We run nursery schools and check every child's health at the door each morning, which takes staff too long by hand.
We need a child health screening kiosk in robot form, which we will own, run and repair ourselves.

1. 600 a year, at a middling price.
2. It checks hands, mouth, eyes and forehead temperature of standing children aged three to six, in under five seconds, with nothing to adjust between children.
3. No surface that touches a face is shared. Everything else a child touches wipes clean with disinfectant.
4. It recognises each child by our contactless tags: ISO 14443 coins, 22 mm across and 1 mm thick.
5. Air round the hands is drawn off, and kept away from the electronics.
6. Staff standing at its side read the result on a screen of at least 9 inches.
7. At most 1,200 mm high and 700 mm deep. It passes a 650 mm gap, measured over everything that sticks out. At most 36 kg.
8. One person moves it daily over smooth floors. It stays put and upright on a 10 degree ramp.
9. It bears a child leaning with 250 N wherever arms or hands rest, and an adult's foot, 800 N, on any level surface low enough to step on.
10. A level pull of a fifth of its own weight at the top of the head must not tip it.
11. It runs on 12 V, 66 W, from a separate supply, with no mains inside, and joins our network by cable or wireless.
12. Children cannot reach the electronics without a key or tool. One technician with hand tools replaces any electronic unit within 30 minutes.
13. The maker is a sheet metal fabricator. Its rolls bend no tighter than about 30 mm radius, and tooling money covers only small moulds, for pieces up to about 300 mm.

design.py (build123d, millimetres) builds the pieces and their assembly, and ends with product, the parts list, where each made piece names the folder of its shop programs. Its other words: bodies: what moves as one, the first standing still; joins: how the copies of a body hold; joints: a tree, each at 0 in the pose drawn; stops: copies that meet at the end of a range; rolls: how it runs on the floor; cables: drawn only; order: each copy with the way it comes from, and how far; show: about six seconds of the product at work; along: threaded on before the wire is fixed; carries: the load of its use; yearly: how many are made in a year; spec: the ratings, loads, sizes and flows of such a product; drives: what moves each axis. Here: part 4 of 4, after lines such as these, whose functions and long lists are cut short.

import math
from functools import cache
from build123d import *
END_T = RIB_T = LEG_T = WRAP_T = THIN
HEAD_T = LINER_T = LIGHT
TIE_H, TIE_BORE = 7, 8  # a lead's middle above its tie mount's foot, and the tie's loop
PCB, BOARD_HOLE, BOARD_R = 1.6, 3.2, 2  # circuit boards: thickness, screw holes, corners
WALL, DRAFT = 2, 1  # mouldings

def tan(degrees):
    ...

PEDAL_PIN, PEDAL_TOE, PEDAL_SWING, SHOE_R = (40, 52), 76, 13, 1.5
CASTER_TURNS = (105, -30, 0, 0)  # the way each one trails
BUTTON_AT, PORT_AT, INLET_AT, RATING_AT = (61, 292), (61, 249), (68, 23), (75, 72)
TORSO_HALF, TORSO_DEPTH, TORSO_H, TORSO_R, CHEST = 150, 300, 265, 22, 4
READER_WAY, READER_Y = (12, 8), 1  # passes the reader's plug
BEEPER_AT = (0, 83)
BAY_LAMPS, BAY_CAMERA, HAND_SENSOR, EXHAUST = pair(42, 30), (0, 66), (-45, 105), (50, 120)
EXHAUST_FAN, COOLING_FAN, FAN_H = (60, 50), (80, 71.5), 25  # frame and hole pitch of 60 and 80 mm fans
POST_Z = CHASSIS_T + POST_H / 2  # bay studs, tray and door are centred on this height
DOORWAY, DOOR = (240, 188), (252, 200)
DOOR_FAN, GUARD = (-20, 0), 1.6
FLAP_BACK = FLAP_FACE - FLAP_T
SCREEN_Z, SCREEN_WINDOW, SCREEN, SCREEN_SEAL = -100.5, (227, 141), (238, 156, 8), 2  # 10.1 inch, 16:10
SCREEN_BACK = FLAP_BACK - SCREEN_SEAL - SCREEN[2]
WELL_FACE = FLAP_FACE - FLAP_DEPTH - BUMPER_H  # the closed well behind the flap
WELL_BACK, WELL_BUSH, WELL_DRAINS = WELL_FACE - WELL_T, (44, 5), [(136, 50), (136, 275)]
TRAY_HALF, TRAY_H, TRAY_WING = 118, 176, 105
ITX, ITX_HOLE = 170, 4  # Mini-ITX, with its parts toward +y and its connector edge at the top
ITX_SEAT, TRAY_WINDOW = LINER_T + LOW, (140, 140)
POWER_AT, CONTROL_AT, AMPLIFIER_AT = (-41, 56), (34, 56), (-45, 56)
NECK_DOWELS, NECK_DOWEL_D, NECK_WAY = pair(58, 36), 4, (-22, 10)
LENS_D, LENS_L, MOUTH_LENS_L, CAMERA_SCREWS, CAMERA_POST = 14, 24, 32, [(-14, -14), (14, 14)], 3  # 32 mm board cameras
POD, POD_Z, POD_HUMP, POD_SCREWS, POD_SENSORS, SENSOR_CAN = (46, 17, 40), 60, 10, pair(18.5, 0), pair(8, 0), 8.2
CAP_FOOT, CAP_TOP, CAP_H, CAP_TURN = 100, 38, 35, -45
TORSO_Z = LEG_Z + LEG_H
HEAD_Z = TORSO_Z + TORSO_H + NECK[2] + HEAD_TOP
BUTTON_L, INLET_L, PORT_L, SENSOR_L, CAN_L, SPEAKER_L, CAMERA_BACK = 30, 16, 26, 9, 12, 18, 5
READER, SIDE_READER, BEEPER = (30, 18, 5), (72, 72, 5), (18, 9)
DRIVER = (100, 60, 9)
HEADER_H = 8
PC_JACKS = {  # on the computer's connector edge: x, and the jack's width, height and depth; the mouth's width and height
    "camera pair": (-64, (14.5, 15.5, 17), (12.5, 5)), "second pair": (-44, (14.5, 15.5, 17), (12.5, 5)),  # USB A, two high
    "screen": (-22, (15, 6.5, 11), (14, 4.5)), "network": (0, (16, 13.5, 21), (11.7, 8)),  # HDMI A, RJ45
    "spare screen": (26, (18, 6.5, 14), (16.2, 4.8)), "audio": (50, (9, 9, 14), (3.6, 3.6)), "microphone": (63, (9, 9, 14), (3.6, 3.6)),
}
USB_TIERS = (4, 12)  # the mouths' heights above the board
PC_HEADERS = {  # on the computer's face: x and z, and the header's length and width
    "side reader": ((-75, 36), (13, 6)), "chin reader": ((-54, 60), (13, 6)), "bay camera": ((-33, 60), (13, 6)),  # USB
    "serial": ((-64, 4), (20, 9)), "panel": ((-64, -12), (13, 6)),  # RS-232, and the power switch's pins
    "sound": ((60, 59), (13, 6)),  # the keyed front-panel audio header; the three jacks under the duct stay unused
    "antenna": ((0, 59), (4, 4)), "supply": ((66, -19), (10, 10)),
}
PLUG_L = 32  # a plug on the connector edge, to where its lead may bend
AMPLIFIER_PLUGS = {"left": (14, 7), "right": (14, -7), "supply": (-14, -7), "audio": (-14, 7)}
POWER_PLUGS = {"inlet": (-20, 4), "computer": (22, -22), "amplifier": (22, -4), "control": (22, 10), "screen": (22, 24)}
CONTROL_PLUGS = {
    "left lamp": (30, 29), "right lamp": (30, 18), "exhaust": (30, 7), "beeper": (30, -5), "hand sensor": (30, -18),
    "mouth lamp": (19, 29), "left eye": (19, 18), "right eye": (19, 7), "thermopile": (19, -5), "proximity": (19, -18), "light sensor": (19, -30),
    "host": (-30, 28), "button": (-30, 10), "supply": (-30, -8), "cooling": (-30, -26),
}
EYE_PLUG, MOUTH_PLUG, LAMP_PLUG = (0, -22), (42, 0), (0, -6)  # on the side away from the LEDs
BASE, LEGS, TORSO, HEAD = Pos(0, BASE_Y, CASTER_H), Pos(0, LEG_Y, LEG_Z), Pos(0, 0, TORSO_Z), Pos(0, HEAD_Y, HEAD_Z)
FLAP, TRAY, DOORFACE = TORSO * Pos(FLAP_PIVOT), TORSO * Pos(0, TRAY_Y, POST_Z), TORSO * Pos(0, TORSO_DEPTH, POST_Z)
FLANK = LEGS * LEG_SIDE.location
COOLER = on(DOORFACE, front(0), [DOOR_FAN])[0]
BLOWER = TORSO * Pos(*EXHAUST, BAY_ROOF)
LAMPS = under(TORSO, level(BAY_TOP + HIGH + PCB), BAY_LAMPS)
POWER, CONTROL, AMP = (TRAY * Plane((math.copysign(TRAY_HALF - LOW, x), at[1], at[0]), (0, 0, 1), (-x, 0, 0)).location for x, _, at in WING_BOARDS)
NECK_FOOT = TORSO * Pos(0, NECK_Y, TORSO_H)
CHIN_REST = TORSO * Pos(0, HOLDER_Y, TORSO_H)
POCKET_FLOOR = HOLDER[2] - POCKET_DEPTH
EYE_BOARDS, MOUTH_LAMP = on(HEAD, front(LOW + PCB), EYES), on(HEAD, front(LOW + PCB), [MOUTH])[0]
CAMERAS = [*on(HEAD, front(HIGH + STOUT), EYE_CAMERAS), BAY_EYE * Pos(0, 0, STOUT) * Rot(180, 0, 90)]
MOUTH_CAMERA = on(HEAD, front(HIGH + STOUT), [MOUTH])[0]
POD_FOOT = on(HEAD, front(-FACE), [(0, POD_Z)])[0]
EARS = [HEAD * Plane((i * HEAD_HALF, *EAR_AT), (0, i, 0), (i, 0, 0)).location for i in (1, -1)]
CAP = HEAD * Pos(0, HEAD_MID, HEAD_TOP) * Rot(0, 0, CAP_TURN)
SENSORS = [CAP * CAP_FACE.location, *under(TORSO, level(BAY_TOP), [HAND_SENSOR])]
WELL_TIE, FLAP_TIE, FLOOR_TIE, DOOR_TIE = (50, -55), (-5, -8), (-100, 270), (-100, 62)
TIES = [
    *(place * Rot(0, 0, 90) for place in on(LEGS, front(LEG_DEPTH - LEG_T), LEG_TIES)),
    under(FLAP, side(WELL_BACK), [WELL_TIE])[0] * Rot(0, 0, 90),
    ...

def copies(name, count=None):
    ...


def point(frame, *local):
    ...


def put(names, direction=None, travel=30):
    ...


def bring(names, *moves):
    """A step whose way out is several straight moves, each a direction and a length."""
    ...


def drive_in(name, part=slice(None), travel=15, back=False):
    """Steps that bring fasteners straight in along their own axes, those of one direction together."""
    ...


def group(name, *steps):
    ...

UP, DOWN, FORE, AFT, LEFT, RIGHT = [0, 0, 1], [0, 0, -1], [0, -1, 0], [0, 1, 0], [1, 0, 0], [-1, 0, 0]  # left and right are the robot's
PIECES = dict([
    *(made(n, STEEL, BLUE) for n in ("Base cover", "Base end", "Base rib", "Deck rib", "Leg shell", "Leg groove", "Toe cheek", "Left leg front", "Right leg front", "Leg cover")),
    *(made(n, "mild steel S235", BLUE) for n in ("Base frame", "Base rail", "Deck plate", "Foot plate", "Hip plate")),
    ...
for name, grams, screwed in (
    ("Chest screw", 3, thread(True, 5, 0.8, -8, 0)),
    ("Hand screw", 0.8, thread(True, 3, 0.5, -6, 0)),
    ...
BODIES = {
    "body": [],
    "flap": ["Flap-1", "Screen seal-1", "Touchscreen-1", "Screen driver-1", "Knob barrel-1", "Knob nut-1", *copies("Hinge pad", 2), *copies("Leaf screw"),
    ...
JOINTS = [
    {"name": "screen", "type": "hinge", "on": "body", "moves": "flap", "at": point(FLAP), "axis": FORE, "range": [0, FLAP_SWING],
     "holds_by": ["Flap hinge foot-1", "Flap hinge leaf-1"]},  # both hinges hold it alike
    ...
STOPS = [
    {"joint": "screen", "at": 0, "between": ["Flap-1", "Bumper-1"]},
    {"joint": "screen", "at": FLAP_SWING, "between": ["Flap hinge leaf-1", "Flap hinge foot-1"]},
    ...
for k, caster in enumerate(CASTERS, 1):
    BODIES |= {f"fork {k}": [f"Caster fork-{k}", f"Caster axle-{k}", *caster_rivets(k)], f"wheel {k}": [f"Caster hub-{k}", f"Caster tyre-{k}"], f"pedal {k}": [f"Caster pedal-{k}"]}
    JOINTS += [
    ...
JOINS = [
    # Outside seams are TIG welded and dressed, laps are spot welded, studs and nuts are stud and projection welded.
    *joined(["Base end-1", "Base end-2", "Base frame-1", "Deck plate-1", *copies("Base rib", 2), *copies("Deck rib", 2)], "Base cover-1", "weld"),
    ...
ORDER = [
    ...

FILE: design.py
    group("tray", put("Tray-1"), put(copies("Computer standoff", 4), AFT), *drive_in("Board standoff", back=True), put("Amplifier-1", LEFT),
          *drive_in("Board screw", slice(8, 12), 2 * TRAY_HALF), put("Power board-1", RIGHT), *drive_in("Board screw", slice(0, 4), 2 * TRAY_HALF),
          put("Control board-1", LEFT), *drive_in("Board screw", slice(4, 8), 2 * TRAY_HALF), put("Computer-1", AFT, 110), *drive_in("Computer screw")),
    put("@tray", AFT, 130),
    *drive_in("Tray screw"),
    bring("Tie mount-3", (RIGHT, 30), (AFT, 120)),
    group("door", put("Door-1"), *drive_in("Door nut"), put(["Lock barrel-1", "Lock core-1"], AFT), put("Lock nut-1", FORE), put("Fan filter-1", AFT),
          put(["Cooling fan-1", "Cooling impeller-1"], FORE), put("Fan guard-1", FORE), *drive_in("Fan screw", travel=45), *drive_in("Fan nut"),
          put("Filter pad-1", AFT), put("Filter retainer-1", AFT),
          *(put([f"Door hinge foot-{k}", f"Door hinge leaf-{k}"], AFT) for k in (1, 2)), *drive_in("Door screw"), put("Tie mount-6", FORE),
          put("Lock cam-1", FORE), put("Cam washer-1", FORE), *drive_in("Cam screw")),
    {**bring("@door", (RIGHT, 14), (AFT, 50)), "turn": {"at": point(DOORFACE, DOOR[0] / 2, 0, 0), "axis": DOWN, "angle": 1.5}},
    *drive_in("Jamb screw"),
    put(["Leg cover-1", "Head cover-1"], AFT),
    *drive_in("Leg cover screw"),
    *drive_in("Head cover screw"),
    put("Chest plate-1", FORE),
    put(copies("Hand plate", 2), FORE),
    *drive_in("Chest screw"),
    *drive_in("Hand screw"),
    group("card", put("Card base-1"), put("Card tag-1", UP), put("Chin card-1", UP)),
    put("@card", UP),
]

# ---------------------------------------------------------------- leads
BEND = 4  # a lead bends round this many diameters
PLUG_H = PCB + 5  # where a lead enters its plug
LANE_PITCH, GATHER_Z, NECK_IN_Z = 3.3, TORSO_Z + 214, TORSO_Z + 250  # the head's leads are gathered between these heights
WIRE, USB, COAX, VIDEO, FEED, NETWORK, MAIN = 2.5, 3, 1.8, 4, 4, 5, 6  # diameters


def run(d, corners, body="body"):
    """A way through the given corners, each of them rounded."""
    spots = [Vector(*corner) for corner in corners]
    headings = [(b - a).normalized() for a, b in zip(spots, spots[1:])]
    through = [(spots[0], headings[0])]
    for spot, before, after in zip(spots[1:], headings, headings[1:]):
        reach = BEND * d * tan(before.get_angle(after) / 2)
        through += [(spot - before * reach, before), (spot + after * reach, after)]
    return [[body, list(spot), list(heading)] for spot, heading in (*through, (spots[-1], headings[-1]))]


def lead(d, *corners, then=()):
    """then: the body beyond a hinge, and the corners on it; the lead hangs free between the two."""
    return {"d": d, "finish": "black rubber", "through": run(d, corners) + (run(d, then[1:], then[0]) if then else [])}


def leaving(frame, spot, z, length):
    """A terminal, and the first corner straight out from it."""
    return [point(frame, *spot, z), point(frame, *spot, z + length)]


def power(name, length):
    return leaving(POWER, POWER_PLUGS[name], PLUG_H, length)


def control(name, length):
    return leaving(CONTROL, CONTROL_PLUGS[name], PLUG_H, length)


def amplifier(name, length):
    return leaving(AMP, AMPLIFIER_PLUGS[name], PCB + HEADER_H, length)


def computer(name, length):
    x, z = PC_HEADERS[name][0]
    return leaving(TRAY * Rot(-90, 0, 0), (x, -z), ITX_SEAT + PCB + HEADER_H, length)


def jack(name, reach, tier=None):
    """A jack on the computer's connector edge, and the first corner, which lies reach above the plug."""
    x, (_, height, _), _ = PC_JACKS[name]
    return leaving(TRAY, (x, ITX_SEAT + PCB + (height / 2 if tier is None else USB_TIERS[tier])), ITX / 2, PLUG_L + reach)


def over(d, name, x, y, z, tier=None):
    """Up from a jack, over in a bow, and down to the height z."""
    start = jack(name, BEND * d, tier)
    return [*start, (x, y, start[-1][2]), (x, y, TORSO_Z + z)]


def behind(frame, depth, length, spot=(0, 0)):
    """The last corner, and a terminal on the back of a part."""
    return leaving(frame, spot, -depth, -length)[::-1]


def to_head(d, start, lane, rise, end):
    """Up from a plug, through the neck in a lane of its own, and from the height rise to its end."""
    x, y, _ = point(NECK_FOOT, NECK_WAY[0] + lane[0] * LANE_PITCH, NECK_WAY[1] + lane[1] * LANE_PITCH, 0)
    riser = [(*start[-1][:2], GATHER_Z)] if start[-1][2] < GATHER_Z else []
    return lead(d, *start, *riser, (x, y, NECK_IN_Z), (x, y, HEAD_Z + rise), *end)


def to_bay(name, height, *end):
    """Up from the control board, forward over the tray's edge, and across to its end."""
    start = control(name, 13)
    x, y, _ = start[-1]
    return lead(WIRE, *start, (x, y, TORSO_Z + height), (x, end[0][1], TORSO_Z + height), *end)


def from_computer(name, *end):
    """Up from a header, and forward between the plugs and over the tray's edge."""
    start = computer(name, 14)
    return lead(USB, *start, (*start[-1][:2], TORSO_Z + 202), *end)


def in_torso(*corners):
    return [point(TORSO, *corner) for corner in corners]


def to_screen(d, shift, socket, *start):
    """Up through the tie on the well and out by its grommet, free along the hinge's line, then down under the screen's cover.

    shift: its place in ties and grommet. socket: the y of its socket on the driver.
    """
    (a, b), x, inner = shift, WELL_BACK - TIE_H + shift[1], SCREEN_BACK - DRIVER[2] / 2 - 1
    y, z = WELL_BUSH[0] + a, WELL_BUSH[1] - b
    on_well = [(x, WELL_TIE[0] + a, WELL_TIE[1] - 23 + b), (x, WELL_TIE[0] + a, WELL_TIE[1] + 10), (x - 14, y, z - 27), (x - 14, y, z), (WELL_FACE + 3, y, z)]
    tie_x, tie_z = FLAP_BACK - TIE_H + a, FLAP_TIE[1] - b
    on_flap = [(tie_x, FLAP_TIE[0] + 5, tie_z), (tie_x, socket, tie_z), (inner, socket, tie_z - 20), (inner, socket, SCREEN_Z + DRIVER[1] / 2)]
    return lead(d, *start, *(point(FLAP, *p) for p in on_well), then=("flap", *(point(FLAP, *p) for p in on_flap)))


def in_tie(k, along):
    return point(TIES[k - 1], along, 0, TIE_H)


CAMERA_PLUG = CAMERA_POST + PCB + CAMERA_BACK
POD_PLUG = CAN_L + WALL - POD[2]

# Rails: 12 V 10 A from the outside adapter, by the inlet, the main fuse and the main switch, a 50 A MOSFET on the power board.
# Its fused branches: computer 5 A (takes 3.4), control board 2 A (1.0), amplifier 1 A (0.6), screen 1 A (0.5).
# 5 V 2 A from the computer's USB headers. 3.3 V 0.05 A from the control board.
# Main switch: the button turns it on and the controller holds it, both by the third core of the control board's supply lead.
# At the next press the controller shuts the computer down and lets go, or lets go at once after 5 s of pressing; every rail is then dead.
# Control board, by low-side switches: exhaust fan 0.17 A, eyes 2 x 0.11 A, mouth lamp 0.11 A, bay lamps 2 x 0.11 A, beeper 0.02 A.
# Control board, on with the main switch: cooling fan 0.17 A, the button's light. Both fans commutate themselves.
# Control board, inputs: button; thermopile by I2C; proximity, light and hand sensors by their levels.
# Control board to computer: RS-232 to its serial header, and a wake contact to its power switch's pins.
# Computer: head cameras and touch by its USB jacks, bay camera and card readers by its USB headers, screen by HDMI, antenna, network,
# and sound to the amplifier by its audio header.
# Each has a lead below with a keyed plug, and the head's leads unplug inside the head as well.
# On the control board, plugs that would do harm if swapped differ in series or pins.
# Only the ties that take a pull are drawn, and no plug's body
CABLES = [
    lead(MAIN, *behind(FLANK, INLET_L, 30, INLET_AT)[::-1], in_tie(1, -35), in_tie(2, 25), *in_torso((70, 236, -50), (70, 236, POST_Z + POWER_AT[0] + POWER_PLUGS["inlet"][0])), power("inlet", 0)[0]),
    lead(NETWORK, *behind(FLANK, LEG_T + PORT_L, 45, PORT_AT)[::-1], *in_torso((65, 225, -40), (65, 225, 20), (30, 236, 40)), *over(NETWORK, "network", 0, 236, 90)[::-1]),
    lead(WIRE, *behind(FLANK, BUTTON_L, 47, BUTTON_AT)[::-1], *in_torso((59, 234, -36), (59, 234, 18), (-88, 232, 18), (-88, 232, 84)), *control("button", 14)[::-1]),
    lead(FEED, power("computer", 0)[0], *computer("supply", 17.5)[::-1]),
    lead(WIRE, *power("amplifier", 32), *in_torso((15, 224, 45)), *amplifier("supply", 40)[::-1]),
    lead(USB, *power("control", 32), *in_torso((20, 248, 52), (-85, 248, 52)), *control("supply", 18)[::-1]),
    lead(WIRE, control("host", 0)[0], *computer("serial", 10.5)[::-1]),
    lead(WIRE, *leaving(CONTROL, (CONTROL_PLUGS["host"][0], CONTROL_PLUGS["host"][1] - 5), PLUG_H, 7), *in_torso((-82, 209, 91.5)), *computer("panel", 15.5)[::-1]),
    lead(WIRE, *amplifier("audio", 50), *in_torso((-50, 225, 100), (0, 246, 160)), *computer("sound", 50)[::-1]),
    # Over the hinges of flap and door, each with a loop along the hinge's line.
    to_screen(VIDEO, (0, -1.8), -34, *over(VIDEO, "screen", -10, 222, 148)),
    to_screen(USB, (-1.6, 1.6), -20, *over(USB, "second pair", -26, 215, 153, 1)),
    to_screen(WIRE, (1.6, 1.6), -26, *power("screen", 18), *in_torso((85, 250, 114), (116, 212, 130))),
    lead(WIRE, *control("cooling", 15), *in_torso((-90, 250, 36)), in_tie(4, -22), in_tie(4, 20), *in_torso((-100, 290, 28), (-86, 289, 36)),
         then=("door", *in_torso((-86, 292, 134)), in_tie(6, -16), in_tie(6, 22), *in_torso((DOOR_FAN[0], 293, 188)), point(COOLER, 0, COOLING_FAN[0] / 2, 5))),
    # To the bay's roof and the torso's walls.
    to_bay("left lamp", 220, *in_torso((20, 16, 220)), *behind(LAMPS[1], 5, 12, LAMP_PLUG)),
    to_bay("right lamp", 224, *behind(LAMPS[0], 5, 16, LAMP_PLUG)),
    to_bay("exhaust", 228, *in_torso((-30, EXHAUST[1], 228)), point(BLOWER, -EXHAUST_FAN[0] / 2 - 16, 0, 16), point(BLOWER, -EXHAUST_FAN[0] / 2, 0, 16)),
    to_bay("beeper", 232, *in_torso((-60, BEEPER_AT[1], 232), (-30, BEEPER_AT[1], 259), (-BEEPER[0] / 2, BEEPER_AT[1], 259))),
    to_bay("hand sensor", 236, *behind(SENSORS[1], SENSOR_L, 42)),
    from_computer("bay camera", *in_torso((-33, 150, 202), (-28, 120, 202), (-28, 98, 206)), *behind(CAMERAS[2], CAMERA_PLUG, 24)),
    from_computer("chin reader", *in_torso((-54, 90, 202), (-54, 55, 243)), *behind(CHIN_REST, READER[2] + WALL - POCKET_FLOOR, 23, (0, READER_Y))),
    from_computer("side reader", *in_torso((-75, 112, 202), (WRAP_T + SIDE_READER[2] - TORSO_HALF, 112, 202))),
    # Through the neck.
    to_head(WIRE, control("mouth lamp", 26), (-2.5, -1.5), -74, [point(HEAD, 5, 81, -74), *behind(MOUTH_LAMP, 5, 36, MOUTH_PLUG)]),
    to_head(WIRE, control("left eye", 26), (-2.5, -0.5), -40, behind(EYE_BOARDS[1], 5, 26, EYE_PLUG)),
    to_head(WIRE, control("right eye", 26), (-2.5, 0.5), -25, behind(EYE_BOARDS[0], 5, 26, EYE_PLUG)),
    to_head(WIRE, control("thermopile", 26), (-2.5, 1.5), 35, behind(POD_FOOT, POD_PLUG, 70, POD_SENSORS[1])),
    to_head(WIRE, control("proximity", 26), (-2, 2.5), 50, behind(POD_FOOT, POD_PLUG, 70, POD_SENSORS[0])),
    to_head(WIRE, control("light sensor", 26), (-1, 3.2), 60, [point(CAP, 0, -7, -14), point(CAP, 0, -7, 11.5), point(SENSORS[0], 0, 0, -SENSOR_L)]),
    to_head(WIRE, amplifier("left", 36), (0, 1.5), -10, [point(HEAD, 30, 108, 0), *behind(EARS[0], HEAD_T + SPEAKER_L, 40)]),
    to_head(WIRE, amplifier("right", 36), (0.5, 3), -10, [point(HEAD, -40, 115, 0), *behind(EARS[1], HEAD_T + SPEAKER_L, 40)]),
    to_head(USB, jack("camera pair", 8, 1), (-1.8, -2.6), -61, behind(MOUTH_CAMERA, CAMERA_PLUG, 18)),
    to_head(USB, jack("camera pair", 8, 0), (-0.4, -3.2), -7, behind(CAMERAS[1], CAMERA_PLUG, 18)),
    to_head(USB, jack("second pair", 8, 0), (1.2, -3), 26, behind(CAMERAS[0], CAMERA_PLUG, 18)),
    to_head(COAX, computer("antenna", 14), (3, 1.3), 45, behind(CAP * Pos(0, 0, CAP_H), 12, 45)),
]

product = {
    "name": "Child health screening kiosk robot",
    "yearly": 600,
    "pieces": PIECES,
    "bodies": BODIES,
    "joins": JOINS,
    "joints": JOINTS,
    "stops": STOPS,
    "drives": [
        {"joint": "exhaust", "by": ["Exhaust fan-1", "Exhaust impeller-1"], "rated": 0.0015, "peak": 0.003, "speed": 24000},
        {"joint": "cooling", "by": ["Cooling fan-1", "Cooling impeller-1"], "rated": 0.0025, "peak": 0.005, "speed": 15000},
    ],
    "rolls": {"along": LEFT, "wheels": [[f"wheel {k}", f"Caster tyre-{k}"] for k in (1, 2, 3, 4)]},  # it rolls any way, once the casters have swung round
    "cables": CABLES,
    "order": ORDER,
    "show": [
        {"move": {"swivel 1": -CASTER_TURNS[0], "swivel 2": -CASTER_TURNS[1]}, "seconds": 0.6},
        {"move": {"roll": -250}, "seconds": 1.5},
        {"move": {f"brake {k}": PEDAL_SWING for k in (1, 2, 3, 4)}, "seconds": 0.5},
        {"move": {"screen": 45}, "seconds": 0.8},
        {"move": {"screen": 0}, "seconds": 0.8},
        {"move": {"screen lock": 90}, "seconds": 0.3},
        {"move": {"card": 30}, "seconds": 0.4},
        {"move": {"card": 0}, "seconds": 0.4},
        {"light": True, "seconds": 1},
        {"move": {"exhaust": 2160, "cooling": 1440}, "seconds": 1.5, "steady": True},
        {"move": {"lock": 90}, "seconds": 0.4},
        {"move": {"door": 100}, "seconds": 1},
    ],
    "carries": [{"on": ["Torso wrap-1"], "newtons": 250}],
    "spec": {"grams": 34800, "volts": 12, "watts": 66},
}
